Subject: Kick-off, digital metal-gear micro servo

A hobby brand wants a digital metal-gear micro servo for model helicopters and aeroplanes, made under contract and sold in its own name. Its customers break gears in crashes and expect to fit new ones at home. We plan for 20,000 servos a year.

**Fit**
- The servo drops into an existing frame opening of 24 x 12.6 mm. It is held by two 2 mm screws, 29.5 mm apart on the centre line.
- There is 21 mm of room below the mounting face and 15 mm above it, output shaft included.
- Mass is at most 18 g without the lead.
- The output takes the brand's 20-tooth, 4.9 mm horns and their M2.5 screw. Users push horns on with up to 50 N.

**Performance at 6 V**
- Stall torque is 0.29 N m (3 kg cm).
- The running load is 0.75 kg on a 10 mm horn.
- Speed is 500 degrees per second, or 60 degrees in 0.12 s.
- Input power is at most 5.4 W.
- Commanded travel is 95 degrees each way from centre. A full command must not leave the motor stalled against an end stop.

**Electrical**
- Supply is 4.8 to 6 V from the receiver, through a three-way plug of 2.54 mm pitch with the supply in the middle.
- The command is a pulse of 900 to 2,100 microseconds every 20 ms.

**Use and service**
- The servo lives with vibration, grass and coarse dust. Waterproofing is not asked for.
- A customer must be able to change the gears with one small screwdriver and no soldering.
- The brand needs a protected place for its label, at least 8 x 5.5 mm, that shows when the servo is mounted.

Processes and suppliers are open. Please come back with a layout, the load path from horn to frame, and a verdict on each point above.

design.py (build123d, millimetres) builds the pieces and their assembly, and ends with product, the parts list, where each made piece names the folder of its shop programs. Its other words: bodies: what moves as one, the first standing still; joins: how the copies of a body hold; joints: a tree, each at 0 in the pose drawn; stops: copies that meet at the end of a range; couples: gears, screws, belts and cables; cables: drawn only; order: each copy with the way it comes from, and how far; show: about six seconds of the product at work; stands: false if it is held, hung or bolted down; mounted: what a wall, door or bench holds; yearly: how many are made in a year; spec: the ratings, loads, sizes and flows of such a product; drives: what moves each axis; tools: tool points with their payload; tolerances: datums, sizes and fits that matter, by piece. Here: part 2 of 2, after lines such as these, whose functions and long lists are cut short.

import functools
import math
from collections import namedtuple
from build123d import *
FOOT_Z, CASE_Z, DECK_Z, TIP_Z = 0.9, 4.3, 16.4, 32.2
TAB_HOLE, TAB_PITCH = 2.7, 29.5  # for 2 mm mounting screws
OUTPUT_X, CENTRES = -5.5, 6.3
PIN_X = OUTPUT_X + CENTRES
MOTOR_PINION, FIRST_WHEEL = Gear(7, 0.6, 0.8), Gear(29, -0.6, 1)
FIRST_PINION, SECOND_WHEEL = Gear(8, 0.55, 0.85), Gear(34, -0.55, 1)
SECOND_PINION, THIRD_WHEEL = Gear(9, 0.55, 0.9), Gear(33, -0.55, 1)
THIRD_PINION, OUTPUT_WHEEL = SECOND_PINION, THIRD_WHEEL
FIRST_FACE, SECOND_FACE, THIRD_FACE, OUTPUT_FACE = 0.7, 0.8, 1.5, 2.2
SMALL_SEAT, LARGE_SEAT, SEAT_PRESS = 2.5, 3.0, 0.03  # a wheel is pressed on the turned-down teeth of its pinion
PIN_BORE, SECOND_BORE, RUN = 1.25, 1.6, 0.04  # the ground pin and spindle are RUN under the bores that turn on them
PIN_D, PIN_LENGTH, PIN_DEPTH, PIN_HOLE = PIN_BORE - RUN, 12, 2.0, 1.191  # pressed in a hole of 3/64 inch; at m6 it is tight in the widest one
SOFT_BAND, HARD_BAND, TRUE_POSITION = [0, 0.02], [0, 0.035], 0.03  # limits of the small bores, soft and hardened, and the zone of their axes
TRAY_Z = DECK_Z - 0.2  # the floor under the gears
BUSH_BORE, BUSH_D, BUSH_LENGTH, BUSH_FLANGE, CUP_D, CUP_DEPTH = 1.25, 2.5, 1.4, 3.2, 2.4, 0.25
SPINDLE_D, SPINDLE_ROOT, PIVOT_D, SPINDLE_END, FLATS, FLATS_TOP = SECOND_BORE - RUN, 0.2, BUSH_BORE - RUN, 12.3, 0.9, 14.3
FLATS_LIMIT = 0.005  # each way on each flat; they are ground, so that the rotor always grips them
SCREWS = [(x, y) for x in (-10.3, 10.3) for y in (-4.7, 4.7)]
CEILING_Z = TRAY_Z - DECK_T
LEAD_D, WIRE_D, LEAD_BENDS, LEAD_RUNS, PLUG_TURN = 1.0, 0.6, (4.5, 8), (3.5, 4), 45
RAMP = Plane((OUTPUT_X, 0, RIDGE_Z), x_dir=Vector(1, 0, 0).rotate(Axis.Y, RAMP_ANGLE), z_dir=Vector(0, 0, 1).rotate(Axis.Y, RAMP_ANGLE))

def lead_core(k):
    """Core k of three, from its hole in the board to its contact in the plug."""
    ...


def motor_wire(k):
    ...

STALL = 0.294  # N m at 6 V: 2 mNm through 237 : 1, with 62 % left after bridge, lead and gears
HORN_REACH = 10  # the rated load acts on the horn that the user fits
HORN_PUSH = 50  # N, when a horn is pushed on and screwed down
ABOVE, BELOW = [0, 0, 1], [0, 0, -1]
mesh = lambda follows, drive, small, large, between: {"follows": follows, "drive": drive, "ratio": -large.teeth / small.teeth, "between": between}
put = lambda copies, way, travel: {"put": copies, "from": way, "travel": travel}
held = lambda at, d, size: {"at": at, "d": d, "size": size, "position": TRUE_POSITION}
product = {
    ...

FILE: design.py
    "couples": [  # teeth and bores run in grease, which is left out
        mesh("third gear", "output", THIRD_PINION, OUTPUT_WHEEL, ["Third pinion-1", "Output gear-1"]),
        mesh("second gear", "third gear", SECOND_PINION, THIRD_WHEEL, ["Second pinion-1", "Third wheel-1"]),
        mesh("first gear", "second gear", FIRST_PINION, SECOND_WHEEL, ["First pinion-1", "Second wheel-1"]),
        mesh("rotor", "first gear", MOTOR_PINION, FIRST_WHEEL, ["Motor pinion-1", "First wheel-1"]),
    ],
    "drives": [{"joint": "output", "by": ["Motor-1", "Motor rotor-1"], "rated": STALL / 4, "peak": STALL, "speed": 500, "brake": False}],
    "stands": False,
    "mounted": ["Gear cover-1"],  # screwed down by its two tabs
    "tools": [{"on": "Output gear-1", "at": [OUTPUT_X + HORN_REACH, 0, TIP_Z], "payload_kg": 0.75}],
    # Supply: 4.8 to 6 V from the receiver, 0.9 A at stall, by the plug (3 A) and the red and brown cores to J1; U2 makes 3.3 V, 5 mA, for U1 and the potentiometer.
    # Command: pulses of 900 to 2100 us by the orange core to J1, and through R1 to the controller U1.
    # Motor: the H-bridge Q1 to Q4 (1.7 A), interlocked by Q5 and Q6, to J2, and by two wires to the motor's tags.
    # With both inputs high the two low sides short the motor: that damps the output between pulses, and slows it at 0.8 A before it is reversed.
    # Position: the potentiometer's legs stand in RV1; its wiper goes to U1's converter.
    # U1's program closes the position loop, caps the bridge by the servo's measured draw at stall and coasts for 5 us between states; it is loaded through three pads and is left out
    # There is no holding brake and no stop button: without supply there is no torque.
    "cables": [
        *[{"d": LEAD_D, "finish": f"{colour} plastic", "through": lead_core(k)} for k, colour in enumerate(("brown", "red", "orange"))],
        *[{"d": WIRE_D, "finish": f"{colour} plastic", "through": motor_wire(k)} for k, colour in enumerate(("black", "red"))],
    ],
    "order": [
        {"put": ["Middle case-1"]},
        put(["Gear pin-1"], ABOVE, 5),
        put(["Output bush-1"], ABOVE, 5),
        put(["Potentiometer-1", "Potentiometer rotor-1"], BELOW, 14),
        {"group": "motor", "steps": [{"put": ["Motor-1", "Motor rotor-1"]}, put(["Motor pinion-1"], ABOVE, 4)]},
        put(["@motor"], BELOW, 16),
        put(["Control board-1"], BELOW, 6),  # against its ledge, with the lead and the motor's wires already soldered in
        put(["Thrust shim-1"], ABOVE, 12),
        {"group": "first gear", "steps": [{"put": ["First pinion-1"]}, put(["First wheel-1"], BELOW, 3)]},
        put(["@first gear"], ABOVE, 12),
        {"group": "second gear", "steps": [{"put": ["Second pinion-1"]}, put(["Second wheel-1"], BELOW, 3)]},
        put(["@second gear"], ABOVE, 12),
        put(["Thrust shim-2"], ABOVE, 10),
        {"group": "third gear", "steps": [{"put": ["Third pinion-1"]}, put(["Third wheel-1"], BELOW, 3)]},
        put(["@third gear"], ABOVE, 10),
        put(["Output gear-1"], ABOVE, 16),  # its spindle passes through the second gear and the bush into the rotor, until the cone seats
        {"group": "top", "steps": [{"put": ["Gear cover-1"]}, put(["Bearing outer ring-1", "Bearing inner ring-1"], BELOW, 12)]},
        put(["@top"], ABOVE, 18),
        {"group": "bottom", "steps": [{"put": ["Bottom cover-1"]}, put(["Insulating pad-1", "Grommet-1"], ABOVE, 8)]},
        put(["@bottom"], BELOW, 8),  # with the lead's cores drawn through the grommet
        put(["Plug-1"], ABOVE, 5),
        put([f"Case screw-{k + 1}" for k in range(len(SCREWS))], BELOW, 22),
        put(["Label-1"], list(RAMP.z_dir), 5),
    ],
    "show": [
        {"move": {"output": 60}, "seconds": 1.0},
        {"move": {"output": -60}, "seconds": 1.4},
        {"move": {"output": 90}, "seconds": 1.4},
        {"move": {"output": -90}, "seconds": 1.6},
        {"move": {"output": 0}, "seconds": 1.0},
    ],
    "tolerances": {  # the fits that set the gears' centres and the play at horn and potentiometer; the pinions' bores are gauged after hardening
        "Middle case": {"features": [held([PIN_X, 0, TRAY_Z - PIN_DEPTH / 2], PIN_HOLE, SOFT_BAND), held([OUTPUT_X, 0, CEILING_Z], BUSH_D, "H7")]},
        "Output bush": {"features": [held([0, 0, -BUSH_LENGTH / 2], BUSH_BORE, SOFT_BAND), held([0, 0, -BUSH_LENGTH / 2], BUSH_D + SEAT_PRESS, "h8")]},
        "First pinion": {"features": [held([0, 0, FIRST_FACE], PIN_BORE, HARD_BAND)]},
        "Second pinion": {"features": [held([0, 0, SECOND_FACE], SECOND_BORE, HARD_BAND)]},
        "Third pinion": {"features": [held([0, 0, THIRD_FACE], PIN_BORE, HARD_BAND)]},
        "Output gear": {"features": [{"at": [side * FLATS / 2, 0, (SPINDLE_END + FLATS_TOP) / 2], "place": FLATS_LIMIT} for side in (-1, 1)]},
    },
    "spec": {
        "grams": 16, "size": [None, None, TIP_Z], "volts": 6, "watts": 5.4,
        "mates": [["Output gear-1", "M2.5"], ["Gear cover-1", f"holes {TAB_PITCH}"]],
        "loads": [{"joint": "output", "newton_metres": STALL}, {"on": "Output gear-1", "newtons": HORN_PUSH, "way": BELOW, "at": [OUTPUT_X, 0, TIP_Z]}],
    },
}
